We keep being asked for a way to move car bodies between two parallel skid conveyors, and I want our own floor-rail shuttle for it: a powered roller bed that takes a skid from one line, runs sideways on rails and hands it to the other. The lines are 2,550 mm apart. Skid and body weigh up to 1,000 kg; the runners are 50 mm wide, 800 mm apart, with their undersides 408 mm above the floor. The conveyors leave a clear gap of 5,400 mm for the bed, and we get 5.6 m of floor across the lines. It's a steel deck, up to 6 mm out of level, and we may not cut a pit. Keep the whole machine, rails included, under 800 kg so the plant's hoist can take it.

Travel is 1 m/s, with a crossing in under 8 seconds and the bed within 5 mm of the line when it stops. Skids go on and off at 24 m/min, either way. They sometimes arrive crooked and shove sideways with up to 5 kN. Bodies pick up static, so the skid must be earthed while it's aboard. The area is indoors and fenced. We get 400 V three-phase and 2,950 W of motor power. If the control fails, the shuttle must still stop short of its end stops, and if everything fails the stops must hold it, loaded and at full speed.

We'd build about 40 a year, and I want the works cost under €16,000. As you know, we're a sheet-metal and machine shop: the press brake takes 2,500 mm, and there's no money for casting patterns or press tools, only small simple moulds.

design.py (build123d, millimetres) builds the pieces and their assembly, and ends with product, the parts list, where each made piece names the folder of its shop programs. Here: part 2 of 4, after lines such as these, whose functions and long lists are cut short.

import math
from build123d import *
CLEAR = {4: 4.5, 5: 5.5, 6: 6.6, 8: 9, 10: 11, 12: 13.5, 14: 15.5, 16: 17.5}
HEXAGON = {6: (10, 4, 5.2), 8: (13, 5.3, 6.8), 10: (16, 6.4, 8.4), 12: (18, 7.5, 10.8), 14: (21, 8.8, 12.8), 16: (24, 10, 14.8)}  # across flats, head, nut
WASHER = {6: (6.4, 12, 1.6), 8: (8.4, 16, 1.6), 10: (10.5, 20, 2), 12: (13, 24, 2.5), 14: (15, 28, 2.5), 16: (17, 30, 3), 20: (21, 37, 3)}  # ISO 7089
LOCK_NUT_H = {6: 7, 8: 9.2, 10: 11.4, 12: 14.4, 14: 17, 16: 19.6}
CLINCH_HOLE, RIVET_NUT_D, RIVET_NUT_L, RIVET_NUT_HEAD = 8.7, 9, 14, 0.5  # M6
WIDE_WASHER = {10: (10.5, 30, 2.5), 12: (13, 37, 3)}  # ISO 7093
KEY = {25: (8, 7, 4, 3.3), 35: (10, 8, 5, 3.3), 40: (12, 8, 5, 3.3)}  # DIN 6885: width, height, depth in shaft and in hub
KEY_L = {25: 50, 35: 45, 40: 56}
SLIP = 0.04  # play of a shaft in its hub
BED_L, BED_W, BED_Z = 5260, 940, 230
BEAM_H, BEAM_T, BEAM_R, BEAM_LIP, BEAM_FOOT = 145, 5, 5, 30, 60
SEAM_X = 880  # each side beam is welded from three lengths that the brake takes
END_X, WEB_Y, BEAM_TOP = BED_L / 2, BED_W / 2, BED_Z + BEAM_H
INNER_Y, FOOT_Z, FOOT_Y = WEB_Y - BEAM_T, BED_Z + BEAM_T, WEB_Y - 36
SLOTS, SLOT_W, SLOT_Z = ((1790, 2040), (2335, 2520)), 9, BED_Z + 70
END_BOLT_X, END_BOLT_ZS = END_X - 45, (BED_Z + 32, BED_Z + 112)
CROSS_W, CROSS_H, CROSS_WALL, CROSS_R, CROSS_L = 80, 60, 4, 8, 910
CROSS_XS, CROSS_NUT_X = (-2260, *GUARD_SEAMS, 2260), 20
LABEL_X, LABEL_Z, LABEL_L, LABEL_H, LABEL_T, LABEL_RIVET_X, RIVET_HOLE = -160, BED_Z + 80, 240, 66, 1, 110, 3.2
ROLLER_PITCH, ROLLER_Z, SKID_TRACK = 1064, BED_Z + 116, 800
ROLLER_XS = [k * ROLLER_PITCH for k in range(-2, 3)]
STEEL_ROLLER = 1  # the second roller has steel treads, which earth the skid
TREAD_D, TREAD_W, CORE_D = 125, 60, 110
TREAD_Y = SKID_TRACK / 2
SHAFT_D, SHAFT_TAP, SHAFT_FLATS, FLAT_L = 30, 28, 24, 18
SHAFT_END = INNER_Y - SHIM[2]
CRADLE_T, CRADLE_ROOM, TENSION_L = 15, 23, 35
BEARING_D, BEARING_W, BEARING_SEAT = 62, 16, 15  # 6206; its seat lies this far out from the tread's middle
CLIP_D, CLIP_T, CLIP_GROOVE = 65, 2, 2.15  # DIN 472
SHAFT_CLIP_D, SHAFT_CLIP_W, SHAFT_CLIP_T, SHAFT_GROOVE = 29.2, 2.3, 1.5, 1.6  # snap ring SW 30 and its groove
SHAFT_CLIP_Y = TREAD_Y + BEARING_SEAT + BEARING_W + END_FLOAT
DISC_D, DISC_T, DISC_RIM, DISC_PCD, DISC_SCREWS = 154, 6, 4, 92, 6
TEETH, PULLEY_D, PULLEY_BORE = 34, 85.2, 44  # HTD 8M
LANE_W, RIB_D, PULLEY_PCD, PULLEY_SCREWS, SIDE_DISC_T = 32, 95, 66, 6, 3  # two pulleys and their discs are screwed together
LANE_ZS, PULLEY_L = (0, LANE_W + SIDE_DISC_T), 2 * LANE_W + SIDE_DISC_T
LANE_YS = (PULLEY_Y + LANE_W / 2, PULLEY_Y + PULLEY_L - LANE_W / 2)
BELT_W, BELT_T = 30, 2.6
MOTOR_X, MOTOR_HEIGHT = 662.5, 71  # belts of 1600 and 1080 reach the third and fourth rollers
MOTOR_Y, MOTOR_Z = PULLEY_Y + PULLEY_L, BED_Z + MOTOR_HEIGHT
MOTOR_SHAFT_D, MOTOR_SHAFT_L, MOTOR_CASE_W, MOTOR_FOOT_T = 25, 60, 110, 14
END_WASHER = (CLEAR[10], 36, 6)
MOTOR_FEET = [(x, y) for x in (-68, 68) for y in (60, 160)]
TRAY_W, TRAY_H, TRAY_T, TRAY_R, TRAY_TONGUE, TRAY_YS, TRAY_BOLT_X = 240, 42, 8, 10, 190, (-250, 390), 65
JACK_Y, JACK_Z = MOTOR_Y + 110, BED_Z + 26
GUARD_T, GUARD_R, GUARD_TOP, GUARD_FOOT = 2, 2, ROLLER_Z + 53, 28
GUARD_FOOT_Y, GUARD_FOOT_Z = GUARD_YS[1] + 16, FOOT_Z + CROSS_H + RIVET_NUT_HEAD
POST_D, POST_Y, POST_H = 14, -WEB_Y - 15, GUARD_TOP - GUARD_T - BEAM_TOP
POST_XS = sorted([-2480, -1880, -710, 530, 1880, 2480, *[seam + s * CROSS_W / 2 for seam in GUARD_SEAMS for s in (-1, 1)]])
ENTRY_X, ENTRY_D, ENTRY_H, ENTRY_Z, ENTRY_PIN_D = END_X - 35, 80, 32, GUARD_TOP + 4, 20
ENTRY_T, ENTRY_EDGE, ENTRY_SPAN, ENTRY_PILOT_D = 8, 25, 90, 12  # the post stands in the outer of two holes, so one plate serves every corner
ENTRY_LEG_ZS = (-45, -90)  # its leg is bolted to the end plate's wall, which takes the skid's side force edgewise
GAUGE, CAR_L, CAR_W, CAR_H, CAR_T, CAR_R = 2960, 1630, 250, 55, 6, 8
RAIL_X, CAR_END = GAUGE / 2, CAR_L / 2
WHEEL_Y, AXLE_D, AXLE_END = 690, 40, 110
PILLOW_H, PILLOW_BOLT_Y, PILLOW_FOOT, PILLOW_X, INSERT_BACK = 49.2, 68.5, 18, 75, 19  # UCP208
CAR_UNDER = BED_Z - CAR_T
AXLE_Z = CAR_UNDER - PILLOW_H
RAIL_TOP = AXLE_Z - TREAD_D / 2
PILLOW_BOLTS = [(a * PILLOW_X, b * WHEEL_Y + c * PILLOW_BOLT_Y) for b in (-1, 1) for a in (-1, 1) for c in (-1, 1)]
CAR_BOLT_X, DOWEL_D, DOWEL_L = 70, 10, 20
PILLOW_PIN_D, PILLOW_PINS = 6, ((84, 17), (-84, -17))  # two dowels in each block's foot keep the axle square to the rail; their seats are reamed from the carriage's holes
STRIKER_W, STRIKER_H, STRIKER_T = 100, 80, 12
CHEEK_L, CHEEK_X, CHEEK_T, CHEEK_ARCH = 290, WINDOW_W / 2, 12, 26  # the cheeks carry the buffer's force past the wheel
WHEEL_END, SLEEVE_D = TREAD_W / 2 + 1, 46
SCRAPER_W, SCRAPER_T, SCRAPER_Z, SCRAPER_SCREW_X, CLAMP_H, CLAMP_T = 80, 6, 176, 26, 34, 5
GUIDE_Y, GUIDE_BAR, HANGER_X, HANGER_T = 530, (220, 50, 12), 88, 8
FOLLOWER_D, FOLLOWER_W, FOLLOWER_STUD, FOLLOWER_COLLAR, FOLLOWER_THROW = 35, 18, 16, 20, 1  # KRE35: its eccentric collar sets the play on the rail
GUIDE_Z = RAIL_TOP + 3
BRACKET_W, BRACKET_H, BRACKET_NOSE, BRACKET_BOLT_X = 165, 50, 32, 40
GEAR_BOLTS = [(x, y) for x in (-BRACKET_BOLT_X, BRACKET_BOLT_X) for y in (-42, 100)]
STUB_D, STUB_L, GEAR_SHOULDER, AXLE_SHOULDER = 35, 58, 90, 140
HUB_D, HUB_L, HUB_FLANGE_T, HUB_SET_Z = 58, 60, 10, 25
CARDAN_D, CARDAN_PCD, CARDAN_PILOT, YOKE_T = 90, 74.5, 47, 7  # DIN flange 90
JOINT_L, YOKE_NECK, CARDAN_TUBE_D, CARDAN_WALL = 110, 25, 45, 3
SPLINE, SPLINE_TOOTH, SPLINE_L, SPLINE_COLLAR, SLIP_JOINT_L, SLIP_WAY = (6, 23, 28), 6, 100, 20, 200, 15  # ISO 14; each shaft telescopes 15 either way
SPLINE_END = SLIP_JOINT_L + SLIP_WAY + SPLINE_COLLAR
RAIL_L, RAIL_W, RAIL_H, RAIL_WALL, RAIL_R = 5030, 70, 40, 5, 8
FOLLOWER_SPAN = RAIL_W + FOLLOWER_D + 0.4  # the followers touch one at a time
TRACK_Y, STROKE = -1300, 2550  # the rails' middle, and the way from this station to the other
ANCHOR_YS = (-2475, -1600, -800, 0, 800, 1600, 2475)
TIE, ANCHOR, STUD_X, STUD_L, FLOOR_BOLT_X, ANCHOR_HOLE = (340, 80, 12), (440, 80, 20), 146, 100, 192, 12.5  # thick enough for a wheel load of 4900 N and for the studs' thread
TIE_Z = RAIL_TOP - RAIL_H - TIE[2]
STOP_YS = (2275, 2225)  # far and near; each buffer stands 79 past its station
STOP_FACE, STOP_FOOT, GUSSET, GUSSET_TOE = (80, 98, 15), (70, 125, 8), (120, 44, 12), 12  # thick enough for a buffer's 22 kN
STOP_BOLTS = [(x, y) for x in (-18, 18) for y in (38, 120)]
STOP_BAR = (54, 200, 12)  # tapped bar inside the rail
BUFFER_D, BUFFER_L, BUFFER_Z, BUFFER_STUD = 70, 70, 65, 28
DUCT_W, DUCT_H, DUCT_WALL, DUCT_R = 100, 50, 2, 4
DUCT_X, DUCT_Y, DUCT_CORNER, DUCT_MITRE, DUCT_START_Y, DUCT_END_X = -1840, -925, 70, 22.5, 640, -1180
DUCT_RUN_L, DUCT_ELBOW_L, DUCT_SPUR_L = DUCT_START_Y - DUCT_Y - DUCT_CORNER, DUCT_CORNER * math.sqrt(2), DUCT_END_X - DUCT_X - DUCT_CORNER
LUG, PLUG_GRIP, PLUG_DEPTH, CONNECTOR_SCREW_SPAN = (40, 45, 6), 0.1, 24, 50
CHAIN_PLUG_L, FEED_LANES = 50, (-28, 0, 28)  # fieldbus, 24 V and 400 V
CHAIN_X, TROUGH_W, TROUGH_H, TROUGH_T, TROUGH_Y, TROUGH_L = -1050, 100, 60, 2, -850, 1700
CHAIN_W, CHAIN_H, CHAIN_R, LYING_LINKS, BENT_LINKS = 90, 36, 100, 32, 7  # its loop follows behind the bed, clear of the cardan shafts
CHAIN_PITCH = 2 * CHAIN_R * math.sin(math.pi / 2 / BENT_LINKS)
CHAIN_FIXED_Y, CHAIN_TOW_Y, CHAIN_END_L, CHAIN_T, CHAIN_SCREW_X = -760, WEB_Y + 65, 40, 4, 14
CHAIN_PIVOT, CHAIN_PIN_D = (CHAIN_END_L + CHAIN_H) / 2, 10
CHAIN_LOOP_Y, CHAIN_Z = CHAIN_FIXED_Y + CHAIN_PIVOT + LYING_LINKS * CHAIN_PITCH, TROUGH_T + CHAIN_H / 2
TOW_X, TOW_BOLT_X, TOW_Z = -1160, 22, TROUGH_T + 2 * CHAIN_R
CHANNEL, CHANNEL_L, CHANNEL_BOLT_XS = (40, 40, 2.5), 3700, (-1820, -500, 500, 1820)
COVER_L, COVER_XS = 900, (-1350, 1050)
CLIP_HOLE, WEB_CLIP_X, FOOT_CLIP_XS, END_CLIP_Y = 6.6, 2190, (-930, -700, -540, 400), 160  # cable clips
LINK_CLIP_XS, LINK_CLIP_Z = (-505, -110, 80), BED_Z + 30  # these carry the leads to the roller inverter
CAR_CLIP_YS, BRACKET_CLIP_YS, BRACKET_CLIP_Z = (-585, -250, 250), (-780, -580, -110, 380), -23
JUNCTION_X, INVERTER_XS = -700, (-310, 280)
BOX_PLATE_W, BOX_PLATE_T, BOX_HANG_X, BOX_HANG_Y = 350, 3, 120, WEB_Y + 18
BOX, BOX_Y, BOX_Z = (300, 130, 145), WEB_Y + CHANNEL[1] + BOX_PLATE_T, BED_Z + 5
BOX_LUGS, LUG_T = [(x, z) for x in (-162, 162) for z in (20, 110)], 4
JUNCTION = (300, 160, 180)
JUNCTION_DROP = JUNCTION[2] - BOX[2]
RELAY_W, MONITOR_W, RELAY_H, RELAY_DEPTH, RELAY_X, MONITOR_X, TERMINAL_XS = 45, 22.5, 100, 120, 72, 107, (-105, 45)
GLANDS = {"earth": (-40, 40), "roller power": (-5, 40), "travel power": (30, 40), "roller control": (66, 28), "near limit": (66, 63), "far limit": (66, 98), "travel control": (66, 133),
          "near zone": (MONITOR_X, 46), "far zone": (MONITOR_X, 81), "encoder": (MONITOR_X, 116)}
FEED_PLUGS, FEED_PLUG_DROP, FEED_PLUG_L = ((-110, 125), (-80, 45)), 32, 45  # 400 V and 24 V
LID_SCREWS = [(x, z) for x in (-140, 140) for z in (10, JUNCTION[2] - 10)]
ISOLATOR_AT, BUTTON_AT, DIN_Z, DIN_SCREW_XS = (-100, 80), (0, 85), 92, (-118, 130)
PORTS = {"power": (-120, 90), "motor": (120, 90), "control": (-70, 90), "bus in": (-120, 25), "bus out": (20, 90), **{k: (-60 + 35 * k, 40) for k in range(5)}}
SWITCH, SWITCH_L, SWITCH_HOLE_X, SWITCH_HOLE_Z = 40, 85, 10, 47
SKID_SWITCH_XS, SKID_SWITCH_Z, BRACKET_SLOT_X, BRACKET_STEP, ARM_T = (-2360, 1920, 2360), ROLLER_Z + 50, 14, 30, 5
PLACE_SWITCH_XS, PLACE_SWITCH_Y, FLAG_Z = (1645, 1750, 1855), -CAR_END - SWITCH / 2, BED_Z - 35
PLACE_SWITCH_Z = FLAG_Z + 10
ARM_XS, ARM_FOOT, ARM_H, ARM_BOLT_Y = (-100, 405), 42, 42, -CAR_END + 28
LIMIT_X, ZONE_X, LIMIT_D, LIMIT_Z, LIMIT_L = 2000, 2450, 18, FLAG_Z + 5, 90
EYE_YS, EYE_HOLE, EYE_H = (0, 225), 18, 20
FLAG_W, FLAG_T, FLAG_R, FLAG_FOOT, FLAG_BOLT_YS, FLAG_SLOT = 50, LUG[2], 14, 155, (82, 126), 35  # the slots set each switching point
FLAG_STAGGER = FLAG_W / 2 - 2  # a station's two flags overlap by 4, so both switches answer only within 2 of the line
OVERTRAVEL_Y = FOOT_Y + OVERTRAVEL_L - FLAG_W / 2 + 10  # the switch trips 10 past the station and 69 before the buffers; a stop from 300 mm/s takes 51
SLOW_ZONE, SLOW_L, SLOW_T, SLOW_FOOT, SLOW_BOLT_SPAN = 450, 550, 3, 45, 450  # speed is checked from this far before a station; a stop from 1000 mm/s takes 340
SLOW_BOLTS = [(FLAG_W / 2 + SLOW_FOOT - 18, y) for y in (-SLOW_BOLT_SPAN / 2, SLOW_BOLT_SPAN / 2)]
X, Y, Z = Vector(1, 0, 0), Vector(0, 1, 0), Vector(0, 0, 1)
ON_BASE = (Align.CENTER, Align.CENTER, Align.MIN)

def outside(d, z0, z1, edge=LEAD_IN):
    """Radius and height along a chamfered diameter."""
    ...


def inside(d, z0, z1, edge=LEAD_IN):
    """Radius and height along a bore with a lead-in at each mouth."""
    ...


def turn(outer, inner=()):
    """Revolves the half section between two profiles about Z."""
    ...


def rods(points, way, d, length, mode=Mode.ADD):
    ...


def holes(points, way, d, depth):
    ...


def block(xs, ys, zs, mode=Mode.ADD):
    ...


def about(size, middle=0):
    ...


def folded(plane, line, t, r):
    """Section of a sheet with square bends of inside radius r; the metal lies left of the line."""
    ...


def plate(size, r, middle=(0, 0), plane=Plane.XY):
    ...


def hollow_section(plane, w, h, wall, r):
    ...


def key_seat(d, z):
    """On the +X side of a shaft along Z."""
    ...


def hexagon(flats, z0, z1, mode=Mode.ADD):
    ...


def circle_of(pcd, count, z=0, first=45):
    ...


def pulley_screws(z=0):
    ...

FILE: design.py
# ---------------------------------------------------------------- brackets for the electrics

def make_tow_arm():
    """A shelf for the chain's moving end; the origin lies under the far beam, between its bolts."""
    drop, shelf, chain = TOW_Z - BED_Z - BEAM_T, CHAIN_X - TOW_X, CHAIN_TOW_Y - FOOT_Y
    step, back = shelf - CHAIN_W / 2 - 18, chain + CHAIN_END_L / 2
    with BuildPart() as arm:
        extrude(folded(Plane.XZ.offset(-back), [(-TOW_BOLT_X - 14, -BEAM_T), (step, -BEAM_T), (step, drop), (shelf + CHAIN_W / 2, drop)], BEAM_T, BEAM_R), back + 20)
        holes([(x, 0, 0) for x in about(2 * TOW_BOLT_X)], -Z, CLEAR[8], BEAM_T)
        holes([(x, chain, drop) for x in about(2 * CHAIN_SCREW_X, shelf)], Z, CLEAR[6], BEAM_T)
    return arm.part


def make_cable_channel():
    w, h, wall = CHANNEL
    with BuildPart() as channel:
        block(about(CHANNEL_L), about(w), (0, h))
        block(about(CHANNEL_L), about(w - 2 * wall), (wall, h), Mode.SUBTRACT)
        holes([(x, 0, 0) for x in CHANNEL_BOLT_XS], Z, CLEAR[8], wall)
    return channel.part


def make_box_plate():
    """y = 0 is the face that a box is screwed to, z = 0 the box's lower edge."""
    top, hang = BEAM_TOP + BOX_PLATE_T - BOX_Z, BOX_HANG_Y - BOX_Y
    with BuildPart() as hanger:
        extrude(folded(Plane.YZ, [(0, 0), (0, top), (hang - 11, top)], BOX_PLATE_T, BOX_PLATE_T), BOX_PLATE_W / 2, both=True)
        holes([(x, hang, top) for x in about(2 * BOX_HANG_X)], -Z, CLEAR[5], BOX_PLATE_T)
        holes([(x, 0, z) for x, z in BOX_LUGS], -Y, CLINCH_HOLE, BOX_PLATE_T)
    return hanger.part


def make_switch_bracket():
    """y = 0 lies on the far web, z = 0 at its slot."""
    reach, high = TREAD_Y + SWITCH / 2 + ARM_T - INNER_Y, SKID_SWITCH_Z - SWITCH_HOLE_Z - SLOT_Z
    with BuildPart() as bracket:
        extrude(folded(Plane.YZ, [(0, -15), (0, BRACKET_STEP), (reach, BRACKET_STEP), (reach, high + 20)], ARM_T, ARM_T), 2 * BRACKET_SLOT_X, both=True)
        holes([(x, 0, 0) for x in about(2 * BRACKET_SLOT_X)], -Y, CLEAR[8], ARM_T)
        holes([(x, reach, high) for x in about(2 * SWITCH_HOLE_X)], -Y, 5, ARM_T)
    return bracket.part


def make_switch_arm():
    """Its origin is the middle of the right carriage's front edge."""
    with BuildPart() as arm:
        extrude(folded(Plane.YZ.offset(ARM_XS[0]), [(0, ARM_H), (0, 0), (ARM_FOOT, 0)], ARM_T, ARM_T), ARM_XS[1] - ARM_XS[0])
        holes([(x, ARM_BOLT_Y + CAR_END, 0) for x in about(2 * PILLOW_X)], Z, CLEAR[6], ARM_T)
        holes([(x, 0, PLACE_SWITCH_Z + SWITCH_HOLE_Z - BED_Z) for s in PLACE_SWITCH_XS for x in about(2 * SWITCH_HOLE_X, s - RAIL_X)], Y, 5, ARM_T)
    return arm.part


# ---------------------------------------------------------------- bought units

def brake_motor(y0, length, z, lever):
    """Finned motor along +Y with brake cowl, hand release, and terminal box with its plug on the -X side."""
    cowl, end = y0 + length - 125, y0 + length
    with BuildPart() as motor:
        rods([(0, cowl, z)], Y, 144, end - cowl)
        fillet(motor.edges().group_by(Axis.Y)[-1], 14)
        with BuildSketch(Plane((0, end, z), x_dir=X, z_dir=-Y)):
            with GridLocations(16, 16, 5, 5):
                Rectangle(11, 11)
        extrude(amount=4, mode=Mode.SUBTRACT)
        with BuildSketch(Plane((0, cowl, z), x_dir=X, z_dir=-Y)):
            Circle(61)
            with PolarLocations(64, 24):
                Rectangle(12, 4)
        extrude(amount=cowl - y0)
        rods([(0, y0, z)], Y, 142, 14)
        plate((105, 90, -62), 10, (y0 + 75, z + 15), Plane.YZ.offset(-58))
        rods([(-95, y0 + 125, z)], Y, 28, 35)
        rods([(0, cowl + 30, z)], lever, 8, 135)
    return motor.part


def make_travel_gearmotor():
    """Helical-bevel unit; the output runs along X through the origin."""
    with BuildPart() as unit:
        with BuildSketch(Plane.YZ) as side:
            Polygon((-65, -70), (135, -70), (135, PILLOW_H), (-65, PILLOW_H), align=None)
            fillet(side.vertices().group_by(Axis.Y)[0], 35)
        extrude(amount=60, both=True)
        rods([(-70, 0, -1)], X, 66, 140)
        plate((124, 126, -32), 14, (0, -8), Plane.XZ.offset(-133))
        add(brake_motor(165, 275, -8, X - Z))
        holes([(-70, 0, 0)], X, AXLE_D + 0.1, 140)
        holes([(x, y, PILLOW_H) for x, y in GEAR_BOLTS], -Z, 12, 24)
    return unit.part


def make_travel_output():
    with BuildPart() as shaft:
        end, stub = GEAR_SHOULDER + STUB_L, STUB_D - SLIP
        turn([*outside(stub, -end, 0)[:2], (stub / 2, -GEAR_SHOULDER), (AXLE_D / 2, -GEAR_SHOULDER), (AXLE_D / 2, GEAR_SHOULDER), (stub / 2, GEAR_SHOULDER), *outside(stub, 0, end)[2:]])
        for z in about(2 * GEAR_SHOULDER + STUB_L):
            key_seat(STUB_D, z)
    return shaft.part


def make_roller_gearmotor():
    """Helical unit on feet; the origin is its shaft's shoulder."""
    with BuildPart() as unit:
        with BuildSketch(Plane.XZ.offset(-40)) as front:
            with Locations((0, -MOTOR_HEIGHT)):
                Rectangle(MOTOR_CASE_W, 135, align=(Align.CENTER, Align.MIN))
            fillet(front.vertices().group_by(Axis.Y)[-1], 30)
        extrude(amount=-140)
        block(about(164), (45, 175), (-MOTOR_HEIGHT, MOTOR_FOOT_T - MOTOR_HEIGHT))
        rods([(0, 15, 0)], Y, 70, 25)
        add(brake_motor(180, 280, 6, X))
        holes([(0, 15, 0)], Y, 32.1, 85)
        holes([(x, y, -MOTOR_HEIGHT) for x, y in MOTOR_FEET], Z, CLEAR[8], MOTOR_FOOT_T)
    return unit.part


def make_roller_output():
    with BuildPart() as shaft:
        turn([(16, -100), (16, 0), ((MOTOR_SHAFT_D - SLIP) / 2, 0), *outside(MOTOR_SHAFT_D - SLIP, 0, MOTOR_SHAFT_L)[2:]])
        key_seat(MOTOR_SHAFT_D, MOTOR_SHAFT_L / 2)
        holes([(0, 0, MOTOR_SHAFT_L)], -Z, 10, 22)
    return shaft.part


def tube_end(z, collar):
    """The collar that the cardan tube is welded to at z, and the spigot that centres it."""
    rods([(0, 0, z)], -Z, CARDAN_TUBE_D, collar)
    spigot = CARDAN_TUBE_D - 2 * CARDAN_WALL - 0.3
    turn([(spigot / 2, z), *outside(spigot, z, z + 15)[2:]])


def yokes():
    cross = 50
    with BuildPart() as joint:
        Cylinder(CARDAN_D / 2, YOKE_T, align=ON_BASE)
        for plane, root in ((Plane.YZ, YOKE_T), (Plane.XZ, JOINT_L - YOKE_NECK)):
            with BuildSketch(plane.offset(23), plane.offset(-36)):
                with Locations((0, (cross + root) / 2)):
                    Rectangle(32, abs(cross - root))
                with Locations((0, cross)):
                    Circle(16)
            extrude(amount=13)
        plate((32, 72, 10), 0.5, plane=Plane.XY.offset(JOINT_L - YOKE_NECK - 5))
        rods([(-38, 0, cross)], X, 20, 76)
        rods([(0, -38, cross)], Y, 20, 76)
        block(about(26), about(26), about(24, cross))
        holes([(0, 0, 0)], Z, CARDAN_PILOT, 2.5)
        Cone(CARDAN_PILOT / 2 + 0.6, CARDAN_PILOT / 2 - 0.4, 1, align=ON_BASE, mode=Mode.SUBTRACT)
        holes(circle_of(CARDAN_PCD, 4), Z, 8.4, YOKE_T)
    return joint.part


def spline(z, play, mode):
    count, minor, major = SPLINE
    with BuildSketch(Plane.XY.offset(z)) as section:
        Circle((minor - play) / 2)
        with PolarLocations(minor / 2, count):
            Rectangle(major - minor + 2, SPLINE_TOOTH - play)
        Circle((major - play) / 2, mode=Mode.INTERSECT)
    extrude(section.sketch, -SPLINE_L, mode=mode)


def make_universal_joint():
    with BuildPart() as joint:
        add(yokes())
        tube_end(JOINT_L, YOKE_NECK)
    return joint.part


def make_slip_joint():
    """Its second yoke is a splined sleeve with a wiper cap."""
    with BuildPart() as joint:
        add(yokes())
        turn([(20, JOINT_L - YOKE_NECK), (20, SLIP_JOINT_L - 14), *outside(CARDAN_TUBE_D, SLIP_JOINT_L - 14, SLIP_JOINT_L)])
        spline(SLIP_JOINT_L, 0, Mode.SUBTRACT)
    return joint.part


def make_spline_stub():
    with BuildPart() as stub:
        tube_end(SPLINE_END, SPLINE_COLLAR)
        spline(SLIP_JOINT_L + SLIP_WAY, SLIP, Mode.ADD)
    return stub.part


def make_pillow_housing():
    """UCP208 with its axis along Z and its foot toward -X; its two dowel seats are drilled and reamed at assembly, from the carriage's holes."""
    with BuildPart() as housing:
        with BuildSketch():
            Circle(49)
            Polygon((-PILLOW_H, -54), (0, -48), (0, 48), (-PILLOW_H, 54), align=None)
        extrude(amount=17, both=True)
        plate((184, 54, PILLOW_FOOT), 12, plane=Plane.YZ.offset(-PILLOW_H))
        Hole(26.55)
        Cylinder(30.05, 12.1, mode=Mode.SUBTRACT)
        holes([(-PILLOW_H, y, 0) for y in about(2 * PILLOW_BOLT_Y)], X, 17, PILLOW_FOOT)
        holes([(-PILLOW_H, y, z) for y, z in PILLOW_PINS], X, PILLOW_PIN_D, PILLOW_FOOT)
    return housing.part


INSERT_SET_Z = 23


def make_pillow_insert():
    with BuildPart() as ring:
        rods([(0, 0, -INSERT_BACK)], Z, 53, 49.2)
        Cylinder(30, 12)
        Hole(AXLE_D / 2)
        holes([(0, 0, INSERT_SET_Z)], X, 8, 30)
    return ring.part


def make_bearing_outer():
    with BuildPart() as ring:
        turn(outside(BEARING_D, 0, BEARING_W), [(20.05, 0), (20.05, 3.95), (23.05, 3.95), (23.05, 12.05), (20.05, 12.05), (20.05, BEARING_W)])
    return ring.part


def make_bearing_inner():
    with BuildPart() as ring:
        turn([(20, 0), (20, 4), (23, 4), (23, 12), (20, 12), (20, BEARING_W)], inside(SHAFT_D, 0, BEARING_W))
    return ring.part


def make_circlip():
    with BuildPart() as clip:
        with BuildSketch():
            Circle(CLIP_D / 2)
            with Locations((1, 0)):
                Circle(27.5, mode=Mode.SUBTRACT)
            with Locations((CLIP_D / 2, 0)):
                Rectangle(20, 12, mode=Mode.SUBTRACT)
        extrude(amount=CLIP_T)
    return clip.part


def make_shaft_clip():
    with BuildPart() as clip:
        with BuildSketch():
            Circle(SHAFT_CLIP_D / 2 + SHAFT_CLIP_W)
            Circle(SHAFT_CLIP_D / 2, mode=Mode.SUBTRACT)
            with Locations((SHAFT_CLIP_D / 2, 0)):
                Rectangle(10, 4, mode=Mode.SUBTRACT)
        extrude(amount=SHAFT_CLIP_T)
    return clip.part


def make_follower_stud():
    """z = 0 is the face that bears under the guide bar."""
    with BuildPart() as stud:
        turn([(12, -19.5), (12, -17), (10, -17), (10, -2.5), (12, -2.5), (12, 0), (FOLLOWER_STUD / 2, 0), *outside(FOLLOWER_STUD, 0, 32.5)[2:]])
        rods([(0, FOLLOWER_THROW, 0)], Z, FOLLOWER_COLLAR - SLIP, 14)
        hexagon(8, -19.5, -13.5, Mode.SUBTRACT)
    return stud.part


def make_follower_ring():
    top = -0.75
    with BuildPart() as ring:
        turn(outside(FOLLOWER_D, top - FOLLOWER_W, top, 0.6), [(12.05, top - FOLLOWER_W), (12.05, -16.95), (10.03, -16.95), (10.03, -2.55), (12.05, -2.55), (12.05, top)])
    return ring.part


def make_belt(centres):
    """The belt's back, without its teeth"""
    with BuildPart() as belt:
        with BuildSketch():
            with Locations((centres / 2, 0)):
                SlotCenterToCenter(centres, PULLEY_D + 2 * BELT_T)
                SlotCenterToCenter(centres, PULLEY_D + 0.1, mode=Mode.SUBTRACT)
        extrude(amount=BELT_W / 2, both=True)
    return belt.part


def make_buffer():
    with BuildPart() as buffer:
        Cylinder(BUFFER_D / 2, BUFFER_L, align=ON_BASE)
        fillet(buffer.edges().group_by(Axis.Z)[-1], 8)
        rods([(0, 0, 0)], -Z, 12, BUFFER_STUD)
    return buffer.part


def make_chain_end():
    """End bracket of the cable chain, which leaves toward +Y; the origin lies between its screws, on the face that is screwed down."""
    with BuildPart() as end:
        block(about(CHAIN_W), (-CHAIN_END_L / 2, CHAIN_PIVOT), (0, CHAIN_H))
        rods([(-CHAIN_W / 2, CHAIN_PIVOT, CHAIN_H / 2)], X, CHAIN_H, CHAIN_W)
        block(about(CHAIN_W - 2 * CHAIN_T), about(CHAIN_END_L), (CHAIN_T, CHAIN_H), Mode.SUBTRACT)
        block(about(CHAIN_W - 2 * CHAIN_T), (CHAIN_END_L / 2, CHAIN_PIVOT + CHAIN_H), (0, CHAIN_H), Mode.SUBTRACT)
        holes([(-CHAIN_W / 2, CHAIN_PIVOT, CHAIN_H / 2)], X, CHAIN_PIN_D, CHAIN_W)
        holes([(x, 0, 0) for x in about(2 * CHAIN_SCREW_X)], Z, CLEAR[6], CHAIN_T)
    return end.part


def make_cable_chain():
    loop = Vector(LYING_LINKS * CHAIN_PITCH, CHAIN_R)
    pins = [X * (k * CHAIN_PITCH) for k in range(LYING_LINKS)] + [loop - (Y * CHAIN_R).rotate(Axis.Z, 180 * k / BENT_LINKS) for k in range(BENT_LINKS + 1)]
    links = [Pos((a + b) / 2) * Rot(0, 0, X.get_angle(b - a)) for a, b in zip(pins, pins[1:])]
    with BuildPart() as chain:
        for face, high, plates in ((CHAIN_W / 2 - CHAIN_T, CHAIN_H - 1, links[::2]), (CHAIN_W / 2, CHAIN_H, links[1::2])):
            with BuildSketch(Plane.YZ.offset(-face), Plane.YZ.offset(face - CHAIN_T)):
                with Locations(*plates):
                    SlotCenterToCenter(CHAIN_PITCH, high)
            extrude(amount=CHAIN_T)
            with BuildSketch(Plane.YZ):
                with Locations(*[link * Pos(0, y) for link in plates for y in about(CHAIN_H - 5)]):
                    Rectangle(16, 3)
            extrude(amount=face - CHAIN_T, both=True)
        rods([(-CHAIN_W / 2, 0, 0)], X, CHAIN_PIN_D, CHAIN_W)
        holes([(2 * CHAIN_T - CHAIN_W / 2, 0, 0)], X, CHAIN_PIN_D, CHAIN_W - 4 * CHAIN_T)
    return chain.part


def duct_plug():
    """Ribbed end of the floor duct, held by two screws."""
    plate((DUCT_W - 2 * DUCT_WALL + PLUG_GRIP, DUCT_H - 2 * DUCT_WALL + PLUG_GRIP, -PLUG_DEPTH), DUCT_R - DUCT_WALL)
    plate((DUCT_W, DUCT_H, 5), DUCT_R)
    holes([(x, DUCT_H / 2, -PLUG_DEPTH / 2) for x in about(CONNECTOR_SCREW_SPAN)], -Y, 3.3, 16)


def make_base_connector():
    with BuildPart() as socket:
        duct_plug()
        plate((84, 42, 35), 5)
        block(about(74), about(32), (20, 35), Mode.SUBTRACT)
        rods([(-47, 0, 25)], X, 6, 94)
    return socket.part


def make_chain_connector():
    """Three sockets, with the plugs of the chain's cables mated."""
    with BuildPart() as sockets:
        duct_plug()
        for lane, d in zip(FEED_LANES, (15, 26, 26)):
            rods([(-lane, 0, 0)], Z, d, 22)
            rods([(-lane, 0, 0)], Z, d - 3, CHAIN_PLUG_L)
    return sockets.part


def make_feed_plug():
    """M23 socket that screws into the box, with its angled plug mated; the cable leaves toward +Y."""
    with BuildPart() as plug:
        turn([(10, -8), (10, 0), (11, 0), (11, 8), *outside(26, 8, FEED_PLUG_DROP + 13)])
        hexagon(24, 0, 5)
        rods([(0, 0, FEED_PLUG_DROP)], Y, 22, FEED_PLUG_L)
    return plug.part


def make_cable_clip():
    """Push-in holder whose strap opens for a lead with its plug; the leads run along X."""
    with BuildPart() as clip:
        turn([(2.4, -CAR_T - 2.5), (CLIP_HOLE / 2 + 0.4, -CAR_T), (CLIP_HOLE / 2 - 0.05, -CAR_T), (CLIP_HOLE / 2 - 0.05, 0)])
        block(about(10), about(3.6), (-CAR_T - 3, 0), Mode.SUBTRACT)
        extrude(hollow_section(Plane((0, 0, 20), x_dir=Y, z_dir=X), 36, 40, 1.5, 6), 5, both=True)
    return clip.part


def make_channel_cover():
    """Clip-on cover; its sprung legs grip the channel's flanges and keep the leads in."""
    jaws = CHANNEL[0] - PLUG_GRIP
    with BuildPart() as cover:
        block(about(COVER_L), about(jaws + 3), (-12, 1.5))
        block(about(COVER_L), about(jaws), (-12, 0), Mode.SUBTRACT)
    return cover.part


def make_channel_trim():
    """Clips over the cut end of the channel, where the leads enter; x = 0 is that end."""
    w, h, wall = CHANNEL
    with BuildPart() as trim:
        block((-10, 3), about(w + 3), (0, h))
        block((-10, 3), about(w - 2 * wall - 3), (wall + 1.5, h), Mode.SUBTRACT)
        block((-10, 0), about(w - PLUG_GRIP), (0, wall), Mode.SUBTRACT)
        for y in about(w - wall):
            block((-10, 0), about(wall - PLUG_GRIP, y), (0, h), Mode.SUBTRACT)
    return trim.part


def box_lugs(up=0):
    for x, z in BOX_LUGS:
        block(about(26, x), (0, LUG_T), about(20, z + up))
    holes([(x, 0, z + up) for x, z in BOX_LUGS], Y, CLEAR[6], LUG_T)


PLUG_L, BOX_WALL = 35, 4


def make_inverter():
    """Field inverter with its plugs mated; its back is y = 0, its underside z = 0."""
    w, d, h = BOX
    with BuildPart() as unit:
        with BuildSketch(Plane.YZ):
            Polygon((0, 0), (d, 0), (d, h - 40), (d - 25, h), (0, h), align=None)
        extrude(amount=w / 2, both=True)
        with Locations((0, 25, h)):
            with GridLocations(16, 1, 17, 1):
                Box(8, 36, 60, mode=Mode.SUBTRACT)
        block(about(200), (d - 2, d), (55, 85), Mode.SUBTRACT)
        box_lugs()
        for port, (x, y) in PORTS.items():
            rods([(x, y, 0)], -Z, 28 if port in ("power", "motor") else 15, PLUG_L)
    return unit.part


def make_junction_box():
    w, d, h = JUNCTION
    with BuildPart() as box:
        plate((w, h, -d), 6, (0, h / 2), Plane.XZ)
        block(about(w - 2 * BOX_WALL), (BOX_WALL, d), (BOX_WALL, h - BOX_WALL), Mode.SUBTRACT)
        for x, z in LID_SCREWS:
            block(about(14, x), (0, d), about(14, z))
        holes([(x, d, z) for x, z in LID_SCREWS], -Y, 5, 16)
        rods([(x, 0, DIN_Z) for x in DIN_SCREW_XS], Y, 12, 14)
        holes([(x, 14, DIN_Z) for x in DIN_SCREW_XS], -Y, 4, 11)
        holes([(x, y, 0) for x, y in (*GLANDS.values(), *FEED_PLUGS)], Z, 20, BOX_WALL)
        box_lugs(JUNCTION_DROP)
    return box.part


def make_box_lid():
    with BuildPart() as lid:
        plate((JUNCTION[0], JUNCTION[2], -BOX_WALL), 6, (0, JUNCTION[2] / 2), Plane.XZ)
        holes([(x, 0, z) for x, z in LID_SCREWS], Y, CLEAR[5], BOX_WALL)
        holes([(x, 0, z) for x, z in (ISOLATOR_AT, BUTTON_AT)], Y, 22.3, BOX_WALL)
    return lid.part


def make_terminal_rail():
    """35 mm top-hat rail (EN 60715) with its terminals."""
    with BuildPart() as rail:
        block((DIN_SCREW_XS[0] - 8, DIN_SCREW_XS[1] + 8), (0, 2), about(27))
        block((TERMINAL_XS[0], DIN_SCREW_XS[1] - 8), (0, 7.5), about(27))
        block((TERMINAL_XS[0], DIN_SCREW_XS[1] - 8), (6.5, 7.5), about(35))
        block(TERMINAL_XS, (7.5, 45), about(56))
        with Locations((sum(TERMINAL_XS) / 2, 45, 0)):
            with GridLocations(8, 1, 17, 1):
                Box(1, 6, 60, mode=Mode.SUBTRACT)
        holes([(x, 0, 0) for x in DIN_SCREW_XS], Y, CLEAR[4], 2)
    return rail.part


def make_rail_module(w):
    with BuildPart() as module:
        block(about(w), (4, 4 + RELAY_DEPTH), about(RELAY_H))
        block(about(w), (4, 7.5), about(34), Mode.SUBTRACT)
        block(about(w), (6.5, 7.5), about(35), Mode.SUBTRACT)
    return module.part


def make_panel_block(size):
    """Contact block behind the lid, with its M22 neck through it."""
    with BuildPart() as contacts:
        plate((size, size, -55), 4)
        rods([(0, 0, 0)], Z, 22, 14)
    return contacts.part


def make_isolator_handle():
    with BuildPart() as handle:
        plate((64, 64, 6), 6)
        Cylinder(26, 18, align=ON_BASE)
        plate((52, 12, 36), 4)
        holes([(0, 0, 0)], Z, 22, 13)
    return handle.part


def make_stop_button():
    with BuildPart() as button:
        turn([(16, 0), (16, 16), (12, 16), (12, 24), (20, 26), (20, 34), (14, 39)])
        holes([(0, 0, 0)], Z, 22, 13)
    return button.part


def make_gland():
    with BuildPart() as gland:
        turn([(10, -8), (10, 0), (11, 0), (11, 22), (8, 27)])
        hexagon(24, 0, 5)
        hexagon(24, 9, 19)
        Hole(6.25)
    return gland.part


def make_cube_switch():
    """Its sensing face is z = 0, its M12 plug points to -Z."""
    with BuildPart() as switch:
        plate((SWITCH, SWITCH, -55), 3)
        chamfer(switch.edges().group_by(Axis.Z)[-1], 2)
        rods([(0, 0, -SWITCH_L)], Z, 14, 30)
        holes([(x, -SWITCH / 2, -SWITCH_HOLE_Z) for x in about(2 * SWITCH_HOLE_X)], Y, CLEAR[5], SWITCH)
    return switch.part


def make_limit_switch(d):
    with BuildPart() as switch:
        turn([*outside(d, 0, 60), (7, 60), (7, LIMIT_L)])
    return switch.part


EYE_PLUG = 50


def make_photo_eye():
    """It looks up; its M12 plug points to -X."""
    with BuildPart() as eye:
        plate((36, 50, EYE_H), 4)
        rods([(0, 0, EYE_H)], Z, 18, 4)
        rods([(0, 0, EYE_H / 2)], -X, 14, EYE_PLUG)
        holes([(0, y, 0) for y in about(2 * EYE_HOLE)], Z, CLEAR[4], EYE_H)
    return eye.part


# ---------------------------------------------------------------- fasteners

def shank(d, length):
    turn([(d / 2 - 0.6, -length), (d / 2, 0.6 - length), (d / 2, 0)])


def chamfered_hexagon(flats, h):
    turn(outside(1.16 * flats, 0, h, min(0.08 * flats, 2)))
    hexagon(flats, 0, h, Mode.INTERSECT)


def make_bolt(d, length):
    with BuildPart() as bolt:
        chamfered_hexagon(*HEXAGON[d][:2])
        shank(d, length)
    return bolt.part


def make_floor_anchor(d, grip):
    """Head, and shank as far as the floor"""
    with BuildPart() as anchor:
        chamfered_hexagon(*HEXAGON[d][:2])
        rods([(0, 0, 0)], -Z, d, grip)
    return anchor.part


def make_nut(d, flats=None, h=None):
    with BuildPart() as nut:
        chamfered_hexagon(flats or HEXAGON[d][0], h or HEXAGON[d][2])
        Hole(d / 2)
    return nut.part


def make_lock_nut(d):
    flats, _, h = HEXAGON[d]
    with BuildPart() as nut:
        chamfered_hexagon(flats, h)
        turn([(0.47 * flats, h), (0.4 * flats, LOCK_NUT_H[d])])
        Hole(d / 2)
    return nut.part


def make_clinch_nut():
    with BuildPart() as nut:
        turn([(CLINCH_HOLE / 2, -0.9), (CLINCH_HOLE / 2, 0), (5.5, 0), (5.5, 4)], [(3, -0.9), (3, 4)])
    return nut.part


def make_rivet_nut():
    """z = 0 is the top of its head; the bulge behind the wall is left off"""
    with BuildPart() as nut:
        turn([(RIVET_NUT_D / 2, -RIVET_NUT_L), (RIVET_NUT_D / 2, -RIVET_NUT_HEAD), (5.25, -RIVET_NUT_HEAD), (5.25, 0)], [(3, -RIVET_NUT_L), (3, 0)])
    return nut.part


def make_tapping_screw():
    with BuildPart() as screw:
        turn([(0.4, -13), (2.1, -9.6), (2.1, 0), (4, 0), (4, 2), (2.6, 3.5)])
        for w, h in ((4, 1), (1, 4)):
            block(about(w), about(h), (1.6, 3.5), Mode.SUBTRACT)
    return screw.part


def make_cap_screw(d, length):
    head, key = {4: (7, 3), 5: (8.5, 4), 6: (10, 5), 8: (13, 6), 10: (16, 8)}[d]
    with BuildPart() as screw:
        Cylinder(head / 2, d, align=ON_BASE)
        hexagon(key, 0.45 * d, d, Mode.SUBTRACT)
        shank(d, length)
    return screw.part


def make_button_screw(length):
    with BuildPart() as screw:
        turn([(5.25, 0), (5.25, 0.5), (4.5, 1.8), (2.5, 3.3)])
        hexagon(4, 1, 3.3, Mode.SUBTRACT)
        shank(6, length)
    return screw.part


def make_countersunk_screw(length):
    with BuildPart() as screw:
        turn([(3, -3.7), (6.7, 0)])
        shank(6, length)
        hexagon(4, -2.5, 0, Mode.SUBTRACT)
    return screw.part


def make_stud(d, length, key=0):
    with BuildPart() as stud:
        shank(d, length)
        if key:
            hexagon(key, -3, 0, Mode.SUBTRACT)
    return stud.part


def make_washer(bore, d, t):
    with BuildPart() as washer:
        Cylinder(d / 2, t, align=ON_BASE)
        Hole(bore / 2)
    return washer.part


def make_key(d):
    """As it sits in a shaft along Z."""
    with BuildPart() as key:
        with BuildSketch(Plane.YZ.offset(d / 2 - KEY[d][2])):
            SlotOverall(KEY_L[d] - 0.2, KEY[d][0] - 0.02, rotation=90)
        extrude(amount=KEY[d][1])
    return key.part


def make_dowel(d):
    with BuildPart() as dowel:
        turn(outside(d, 0, DOWEL_L, d / 10))
    return dowel.part


def make_rivet():
    grip = LABEL_T + BEAM_T
    with BuildPart() as rivet:
        turn([(1, -grip - 1.8), (2.6, -grip), (1.5, -grip), (1.5, 0), (2.6, 0), (1, 1.8)])
    return rivet.part


# ---------------------------------------------------------------- where the copies stand

DOWN, TO_X, FROM_X, TO_Y, FROM_Y, HALF_TURN = Rot(180, 0, 0), Rot(0, 90, 0), Rot(0, -90, 0), Rot(-90, 0, 0), Rot(90, 0, 0), Rot(0, 0, 180)
ACROSS = Plane.YZ.location  # a plate that stands square to X
BOTH_ENDS = (Location(), HALF_TURN)


def each(frames, places):
    return [frame * place for frame in frames for place in places]


def beam_at(x, y):
    if abs(x) < SEAM_X:
        return "Near beam middle-1" if y < 0 else "Far beam middle-1"
    return f"Beam {'left' if x * y > 0 else 'right'} end-{1 if y < 0 else 2}"


at = {}
tracks = [Pos(x, TRACK_Y, 0) for x in about(GAUGE)]
anchors = each(tracks, [Pos(0, y, 0) for y in ANCHOR_YS])
studs = each(anchors, [Pos(x, 0, 0) for x in about(2 * STUD_X)])
stops = each(tracks, [end * Pos(0, y, RAIL_TOP) for end, y in zip(BOTH_ENDS, STOP_YS)])
at["Rail"] = each(tracks, [Pos(0, 0, RAIL_TOP - RAIL_H / 2)])
at["Anchor plate"] = anchors
at["Tie plate"] = each(anchors, [Pos(0, 0, TIE_Z)])
at["Levelling stud"] = each(studs, [Pos(0, 0, STUD_L)])
at["Levelling nut"] = each(studs, [Pos(0, 0, TIE_Z - HEXAGON[16][2])])
at["Tie washer"] = each(studs, [Pos(0, 0, TIE_Z + TIE[2])])
at["Tie nut"] = each(at["Tie washer"], [Pos(0, 0, WASHER[16][2])])
at["Anchor bolt"] = each(anchors, [Pos(x, 0, ANCHOR[2]) for x in about(2 * FLOOR_BOLT_X)])
at["Stop foot"], at["Stop bar"] = stops, each(stops, [Pos(0, 0, -RAIL_WALL - STOP_BAR[2])])
at["Stop face"] = each(stops, [Pos(0, STOP_FACE[2], 0) * FROM_Y])
at["Stop gusset"] = each(stops, [Pos(-GUSSET[2] / 2, STOP_FACE[2], STOP_FOOT[2]) * ACROSS])
at["Stop bolt"] = each(stops, [Pos(x, y, STOP_FOOT[2]) for x, y in STOP_BOLTS])
at["Buffer"] = each(stops, [Pos(0, 0, BUFFER_Z) * FROM_Y])
at["Buffer nut"] = each(at["Buffer"], [Pos(0, 0, -STOP_FACE[2]) * DOWN])

at["Duct run"] = [Pos(DUCT_X, DUCT_START_Y, DUCT_H / 2) * Rot(0, 0, -90)]
at["Duct elbow"] = each(at["Duct run"], [Pos(DUCT_RUN_L, 0, 0) * Rot(0, 0, 2 * DUCT_MITRE)])
at["Duct spur"] = each(at["Duct elbow"], [Pos(DUCT_ELBOW_L, 0, 0) * Rot(0, 0, 2 * DUCT_MITRE)])
at["Chain trough"] = [Pos(CHAIN_X, TROUGH_Y, 0)]
at["Duct lug"] = [*each(at["Duct run"], [Pos(x, DUCT_W / 2, -DUCT_H / 2) for x in (100, 1300)]), *each(at["Duct spur"], [Pos(520, DUCT_W / 2, -DUCT_H / 2)]),
                  *each(at["Chain trough"], [Pos(TROUGH_W / 2, y, 0) * Rot(0, 0, -90) for y in (30, TROUGH_L - 30)])]
at["Base connector"] = each(at["Duct run"], [HALF_TURN * ACROSS])
at["Chain connector"] = each(at["Duct spur"], [Pos(DUCT_SPUR_L, 0, 0) * ACROSS])

at["Connector screw"] = each(at["Base connector"] + at["Chain connector"], [Pos(x, DUCT_H / 2, -PLUG_DEPTH / 2) * TO_Y for x in about(CONNECTOR_SCREW_SPAN)])
at["Flag"] = [Pos(PLACE_SWITCH_XS[k], PLACE_SWITCH_Y - way + (FLAG_STAGGER if k else -FLAG_STAGGER), 0) for k, way in ((0, 0), (2, 0), (0, STROKE), (1, STROKE))]
at["Overtravel flag"] = [Pos(LIMIT_X, OVERTRAVEL_Y, 0), Pos(LIMIT_X, -STROKE - OVERTRAVEL_Y, 0) * HALF_TURN]
at["Floor bolt"] = each(at["Flag"] + at["Overtravel flag"], [Pos(0, y, FLAG_T) for y in FLAG_BOLT_YS]) + each(at["Duct lug"], [Pos(0, LUG[1] - 18, LUG[2])])
at["Slow flag"] = [Pos(ZONE_X, y, 0) for y in about(STROKE + 2 * (FOOT_Y - SLOW_ZONE) + SLOW_L, -STROKE / 2)]
at["Slow flag bolt"] = each(at["Slow flag"], [Pos(x, y, SLOW_T) for x, y in SLOW_BOLTS])
at["Chain fixed end"], at["Cable chain"] = [Pos(CHAIN_X, CHAIN_FIXED_Y, TROUGH_T)], [Pos(CHAIN_X, CHAIN_FIXED_Y + CHAIN_PIVOT, CHAIN_Z)]
at["Chain floor screw"] = each(at["Chain fixed end"], [Pos(x, 0, CHAIN_T) for x in about(2 * CHAIN_SCREW_X)])
FIXED = list(at)

at["Beam left end"] = at["Beam right end"] = each(BOTH_ENDS, [Pos(0, -WEB_Y, BED_Z)])
at["Near beam middle"], at["Far beam middle"] = [Pos(0, -WEB_Y, BED_Z)], [Pos(0, WEB_Y, BED_Z)]
at["Cross member"] = [Pos(x, 0, FOOT_Z + CROSS_H / 2) for x in CROSS_XS]
at["Guard post"] = [Pos(x, POST_Y, BEAM_TOP) for x in POST_XS]
at["End plate"] = each(BOTH_ENDS, [Pos(END_X, 0, BEAM_TOP)])
at["End bolt"] = each(BOTH_ENDS, [Pos(x, WEB_Y, z) * TO_Y for x in about(2 * END_BOLT_X) for z in END_BOLT_ZS])
at["End nut"] = each(at["End bolt"], [Pos(0, 0, -2 * BEAM_T) * DOWN])
at["Label"] = [Pos(LABEL_X, -WEB_Y, LABEL_Z) * FROM_Y]
at["Label rivet"] = each(at["Label"], [Pos(x, 0, LABEL_T) for x in about(2 * LABEL_RIVET_X)])
at["Left guard"] = at["Middle guard"] = at["Motor guard"] = at["Right guard"] = [Pos(0, 0, BEAM_TOP)]
at["Guard screw"] = [Pos(x, POST_Y, GUARD_TOP) for x in POST_XS]
at["Rivet nut"] = [Pos(x, GUARD_FOOT_Y, GUARD_FOOT_Z) for c in CROSS_XS for x in about(2 * CROSS_NUT_X, c)]
at["Guard foot screw"] = each(at["Rivet nut"], [Pos(0, 0, GUARD_T)])
entries = each(BOTH_ENDS, [Pos(ENTRY_X, 0, 0)])
corners = each(entries, [Pos(0, y, 0) for y in about(BED_W)])
at["Entry plate"] = each(entries, [Pos(0, y, BEAM_TOP) for y in about(BED_W - ENTRY_SPAN)])
at["Entry post"] = each(corners, [Pos(0, 0, BEAM_TOP + ENTRY_T)])
at["Entry plate bolt"] = [*each(entries, [Pos(0, s * (WEB_Y - y), BEAM_TOP + ENTRY_T) for s in (-1, 1) for y in (ENTRY_SPAN / 2, ENTRY_SPAN)]),
                          *each(at["Entry plate"], [Pos(END_X - ENTRY_X + ENTRY_T, 0, z) * TO_X for z in ENTRY_LEG_ZS])]
at["Entry plate nut"] = each(at["Entry plate bolt"], [Pos(0, 0, -ENTRY_T - BEAM_T) * DOWN])
at["Entry roller"] = each(corners, [Pos(0, 0, ENTRY_Z)])
at["Entry washer"] = each(at["Entry roller"], [Pos(0, 0, ENTRY_H + 0.5)])
at["Entry bolt"] = each(at["Entry washer"], [Pos(0, 0, WIDE_WASHER[10][2])])

rollers = [Pos(x, 0, ROLLER_Z) for x in ROLLER_XS]
near_hubs, far_hubs = each(rollers, [Pos(0, -TREAD_Y, 0) * FROM_Y]), each(rollers, [Pos(0, TREAD_Y, 0) * TO_Y])
hubs = [hub for pair in zip(near_hubs, far_hubs) for hub in pair]
motor_shaft = Pos(MOTOR_X, MOTOR_Y, MOTOR_Z) * FROM_Y
at["Roller shaft"] = at["Roller tube"] = each(rollers, [TO_Y])
at["Drive hub"], at["Guide hub"] = near_hubs, far_hubs
at["Roller tyre"] = [hub for k, hub in enumerate(hubs) if k // 2 != STEEL_ROLLER]
at["Steel tread"] = [hub for k, hub in enumerate(hubs) if k // 2 == STEEL_ROLLER]
flanges = each(each(far_hubs, [Location(), DOWN]), [Pos(0, 0, -TREAD_W / 2 - DISC_T)])
at["Flange disc"] = [disc for k, disc in enumerate(flanges) if k // 2 != STEEL_ROLLER]
at["Bright flange disc"] = [disc for k, disc in enumerate(flanges) if k // 2 == STEEL_ROLLER]
at["Disc screw"] = each(flanges, [Pos(p) * DOWN for p in circle_of(DISC_PCD, DISC_SCREWS, 0, 0)])
at["Bearing outer"] = at["Bearing inner"] = each(hubs, [Pos(0, 0, BEARING_SEAT)])
at["Circlip"] = each(hubs, [Pos(0, 0, BEARING_SEAT + BEARING_W)])
at["Shaft clip"], at["Shaft shim"] = (each(hubs, [Pos(0, 0, y - TREAD_Y)]) for y in (SHAFT_CLIP_Y, SHAFT_END))
at["Shaft cradle"] = [Pos(x, y, ROLLER_Z) * BOTH_ENDS[x > MOTOR_X] * FROM_Y for x in ROLLER_XS for y in about(2 * INNER_Y - CRADLE_T)]  # each screw stands on the motor's side
at["Tension screw"] = each(at["Shaft cradle"], [Pos((SHAFT_D - SLIP) / 2 + TENSION_L, 0, 0) * TO_X])
at["Shaft washer"] = each(hubs, [Pos(0, 0, WEB_Y - TREAD_Y)])
at["Shaft bolt"] = each(at["Shaft washer"], [Pos(0, 0, WIDE_WASHER[12][2])])
pulleys = [*each(near_hubs, [Pos(0, 0, -TREAD_W / 2) * DOWN]), motor_shaft]
lanes = each(pulleys, [Pos(0, 0, z) for z in LANE_ZS])
at["Roller pulley"], at["Motor pulley"] = lanes[:-2], lanes[-2:]
at["Pulley disc"] = each(lanes, [Pos(0, 0, LANE_W)]) + [motor_shaft * DOWN]
at["Pulley screw"] = each(pulleys, [Pos(p) for p in pulley_screws(PULLEY_L + SIDE_DISC_T)])
at["Pulley nut"] = each(at["Pulley disc"][-1:], [Pos(p) for p in pulley_screws(SIDE_DISC_T)])
at["Roller gearmotor"], at["Roller output"] = [Pos(MOTOR_X, MOTOR_Y, MOTOR_Z)], [motor_shaft]
at["Pulley key"], at["Pulley washer"] = [motor_shaft * Pos(0, 0, MOTOR_SHAFT_L / 2)], [motor_shaft * Pos(0, 0, PULLEY_L)]
at["Pulley bolt"] = each(at["Pulley washer"], [Pos(0, 0, END_WASHER[2])])
at["Motor tray"] = [Pos(MOTOR_X, 0, BED_Z)]
at["Tray bolt"] = [Pos(x, y, FOOT_Z) for x in about(2 * TRAY_BOLT_X, MOTOR_X) for y in about(2 * FOOT_Y)]
at["Tray nut"] = each(at["Tray bolt"], [Pos(0, 0, -BEAM_T - TRAY_T) * DOWN])
at["Motor bolt"] = each(at["Motor tray"], [Pos(x, MOTOR_Y + y, MOTOR_FOOT_T) for x, y in MOTOR_FEET])
at["Motor washer"] = each(at["Motor bolt"], [Pos(0, 0, -MOTOR_FOOT_T - TRAY_T) * DOWN])
at["Motor nut"] = each(at["Motor washer"], [Pos(0, 0, WASHER[8][2])])
jacks = each([Pos(MOTOR_X, JACK_Y, JACK_Z)], [FROM_X, TO_X])
at["Jack screw"], at["Jack nut"] = each(jacks, [Pos(0, 0, MOTOR_CASE_W / 2 + 80)]), each(jacks, [Pos(0, 0, TRAY_W / 2)])
BELT_WAYS = [Vector(x - MOTOR_X, ROLLER_Z - MOTOR_Z) for x in ROLLER_XS[2:4]]
at["Long belt"] = [Pos(ROLLER_XS[k], LANE_YS[lane], ROLLER_Z) * FROM_Y for k, lane in ((0, 0), (1, 1), (3, 0))]
at["Middle belt"], at["Short belt"] = ([Pos(MOTOR_X, y, MOTOR_Z) * FROM_Y * Rot(0, 0, math.degrees(math.atan2(way.Y, way.X)))] for y, way in zip(LANE_YS, BELT_WAYS))

cars = [Pos(x, 0, 0) for x in about(GAUGE)]
car_ends = each(cars, BOTH_ENDS)
guides = [Pos(-RAIL_X, y, 0) for y in about(2 * GUIDE_Y)]
wheels = [Pos(x, y, AXLE_Z) * way * TO_X for x, way in zip(about(GAUGE), BOTH_ENDS) for y in about(2 * WHEEL_Y)]  # +Z toward the bed's middle, +X down
at["Carriage"] = each(cars, [Pos(0, 0, BED_Z)])
at["Carriage bolt"] = each(cars, [Pos(x, y, FOOT_Z) for x in about(2 * CAR_BOLT_X) for y in about(2 * FOOT_Y)])
at["Carriage nut"] = each(at["Carriage bolt"], [Pos(0, 0, -BEAM_T - CAR_T) * DOWN])
at["Dowel"] = each(cars, [Pos(0, y, BED_Z - DOWEL_L / 2) for y in about(2 * FOOT_Y)])
at["Striker"] = each(car_ends, [Pos(0, STRIKER_T - CAR_END, CAR_UNDER) * FROM_Y])
at["Striker cheek"] = each(car_ends, [Pos(x, STRIKER_T - CAR_END, CAR_UNDER) * ACROSS for x in (-CHEEK_X - CHEEK_T, CHEEK_X)])
at["Scraper"] = each(car_ends, [Pos(0, -CAR_END, SCRAPER_Z) * FROM_Y])
at["Scraper clamp"] = each(at["Scraper"], [Pos(0, 0, SCRAPER_T)])
at["Scraper screw"] = each(at["Scraper clamp"], [Pos(x, 0, CLAMP_T - 0.05) for x in about(2 * SCRAPER_SCREW_X)])
at["Guide bar"] = each(guides, [Pos(0, 0, GUIDE_Z)])
at["Guide hanger"] = each(guides, [Pos(x, 0, CAR_UNDER) * ACROSS for x in (-HANGER_X - HANGER_T, HANGER_X)])
at["Follower washer"] = each(at["Guide bar"], each(BOTH_ENDS, [Pos(-FOLLOWER_SPAN / 2, 0, -WASHER[20][2])]))
at["Follower stud"] = at["Follower ring"] = each(at["Follower washer"], [Pos(0, -FOLLOWER_THROW, 0)])
at["Follower top washer"] = each(at["Follower stud"], [Pos(0, 0, WASHER[20][2] + GUIDE_BAR[2])])
at["Follower nut"] = each(at["Follower top washer"], [Pos(0, 0, WASHER[16][2])])
at["Wheel sleeve"] = each(each(wheels, [Location(), DOWN]), [Pos(0, 0, WHEEL_END)])
at["Wheel core"] = at["Wheel tyre"] = at["Wheel key"] = wheels
at["Driven axle"], at["Idle axle"] = wheels[::2], wheels[1::2]
at["Pillow housing"] = at["Pillow insert"] = each(each(wheels, [Location(), DOWN]), [Pos(0, 0, PILLOW_X)])
at["Insert screw"] = each(at["Pillow insert"], [Pos((AXLE_D - SLIP) / 2 + 8, 0, INSERT_SET_Z) * TO_X])
at["Pillow bolt"] = each(cars, [Pos(x, y, BED_Z) for x, y in PILLOW_BOLTS])
at["Pillow washer"] = each(at["Pillow bolt"], [Pos(0, 0, -CAR_T - PILLOW_FOOT) * DOWN])
at["Pillow nut"] = each(at["Pillow washer"], [Pos(0, 0, WASHER[14][2])])
at["Pillow dowel"] = each(at["Pillow housing"], [Pos(DOWEL_L - CAR_T - PILLOW_H, y, z) * FROM_X for y, z in PILLOW_PINS])

gear_shaft = Pos(0, -WHEEL_Y, AXLE_Z) * TO_X
at["Drive bracket"] = [Pos(0, 0, BED_Z)]
at["Bracket bolt"] = [Pos(x, y, FOOT_Z) for x in about(2 * BRACKET_BOLT_X) for y in about(2 * FOOT_Y)]
at["Bracket nut"] = each(at["Bracket bolt"], [Pos(0, 0, -BEAM_T - CAR_T) * DOWN])
at["Travel gearmotor"], at["Travel output"] = [Pos(0, -WHEEL_Y, AXLE_Z) * HALF_TURN], [gear_shaft]
at["Gear bolt"] = [Pos(x, -WHEEL_Y - y, BED_Z) for x, y in GEAR_BOLTS]
at["Flange hub"] = [hub for way, axle in zip((DOWN, Location()), at["Driven axle"]) for hub in (gear_shaft * way * Pos(0, 0, GEAR_SHOULDER), axle * Pos(0, 0, AXLE_SHOULDER))]
at["Hub key"] = each(at["Flange hub"], [Pos(0, 0, STUB_L / 2)])
at["Hub screw"] = each(at["Flange hub"], [Pos(STUB_D / 2 - KEY[STUB_D][2] + KEY[STUB_D][1] + 8, 0, HUB_SET_Z) * TO_X])
joints = each(at["Flange hub"], [Pos(0, 0, HUB_L)])
at["Slip joint"], at["Spline stub"], at["Universal joint"] = joints[::2], joints[::2], joints[1::2]
at["Cardan screw"] = each(joints, [Pos(p) for p in circle_of(CARDAN_PCD, 4, YOKE_T)])
at["Cardan tube"] = each(at["Spline stub"], [Pos(0, 0, SPLINE_END)])

at["Tow arm"] = [Pos(TOW_X, FOOT_Y, BED_Z)]
at["Tow bolt"] = [Pos(x, FOOT_Y, FOOT_Z) for x in about(2 * TOW_BOLT_X, TOW_X)]
at["Tow nut"] = each(at["Tow bolt"], [Pos(0, 0, -2 * BEAM_T) * DOWN])
at["Chain moving end"] = [Pos(CHAIN_X, CHAIN_TOW_Y, TOW_Z)]
at["Chain screw"] = each(at["Chain moving end"], [Pos(x, 0, CHAIN_T) for x in about(2 * CHAIN_SCREW_X)])
at["Chain nut"] = each(at["Chain screw"], [Pos(0, 0, -CHAIN_T - BEAM_T) * DOWN])
at["Cable channel"] = [Pos(0, WEB_Y, SLOT_Z) * TO_Y]
at["Channel bolt"] = each(at["Cable channel"], [Pos(x, 0, CHANNEL[2]) for x in CHANNEL_BOLT_XS])
at["Channel nut"] = each(at["Channel bolt"], [Pos(0, 0, -CHANNEL[2] - BEAM_T) * DOWN])
at["Channel cover"] = each(at["Cable channel"], [Pos(x, 0, CHANNEL[1]) for x in COVER_XS])
at["Channel trim"] = each(each(at["Cable channel"], BOTH_ENDS), [Pos(CHANNEL_L / 2, 0, 0)])
clips = [*[(Pos(x, WEB_Y, SLOT_Z) * TO_Y, beam_at(x, WEB_Y)) for x in about(2 * WEB_CLIP_X)],  # each with the copy that it snaps into
         *[(Pos(x, FOOT_Y, BED_Z) * Rot(180, 0, 90 * (x > 0)), beam_at(x, WEB_Y)) for x in FOOT_CLIP_XS],
         *[(Pos(x, WEB_Y, LINK_CLIP_Z) * TO_Y, beam_at(x, WEB_Y)) for x in LINK_CLIP_XS],
         *[(at["End plate"][k] * Pos(-BEAM_T, s * END_CLIP_Y, SLOT_Z - BEAM_TOP) * HALF_TURN * ACROSS, f"End plate-{k + 1}") for k in range(2) for s in (-1, 1)],
         *[(Pos(RAIL_X + PILLOW_X, y, BED_Z) * Rot(0, 0, 90), "Carriage-2") for y in CAR_CLIP_YS],
         *[(Pos(BRACKET_W / 2, y, BED_Z + BRACKET_CLIP_Z) * ACROSS, "Drive bracket-1") for y in BRACKET_CLIP_YS]]
at["Cable clip"] = [place for place, _ in clips]
at["Box plate"] = [Pos(x, BOX_Y, BOX_Z) for x in (JUNCTION_X, *INVERTER_XS)]
at["Box plate screw"] = [Pos(x, BOX_HANG_Y, BEAM_TOP + BOX_PLATE_T) for box in (JUNCTION_X, *INVERTER_XS) for x in about(2 * BOX_HANG_X, box)]
at["Box screw"] = each(at["Box plate"], [Pos(x, LUG_T, z) * TO_Y for x, z in BOX_LUGS])
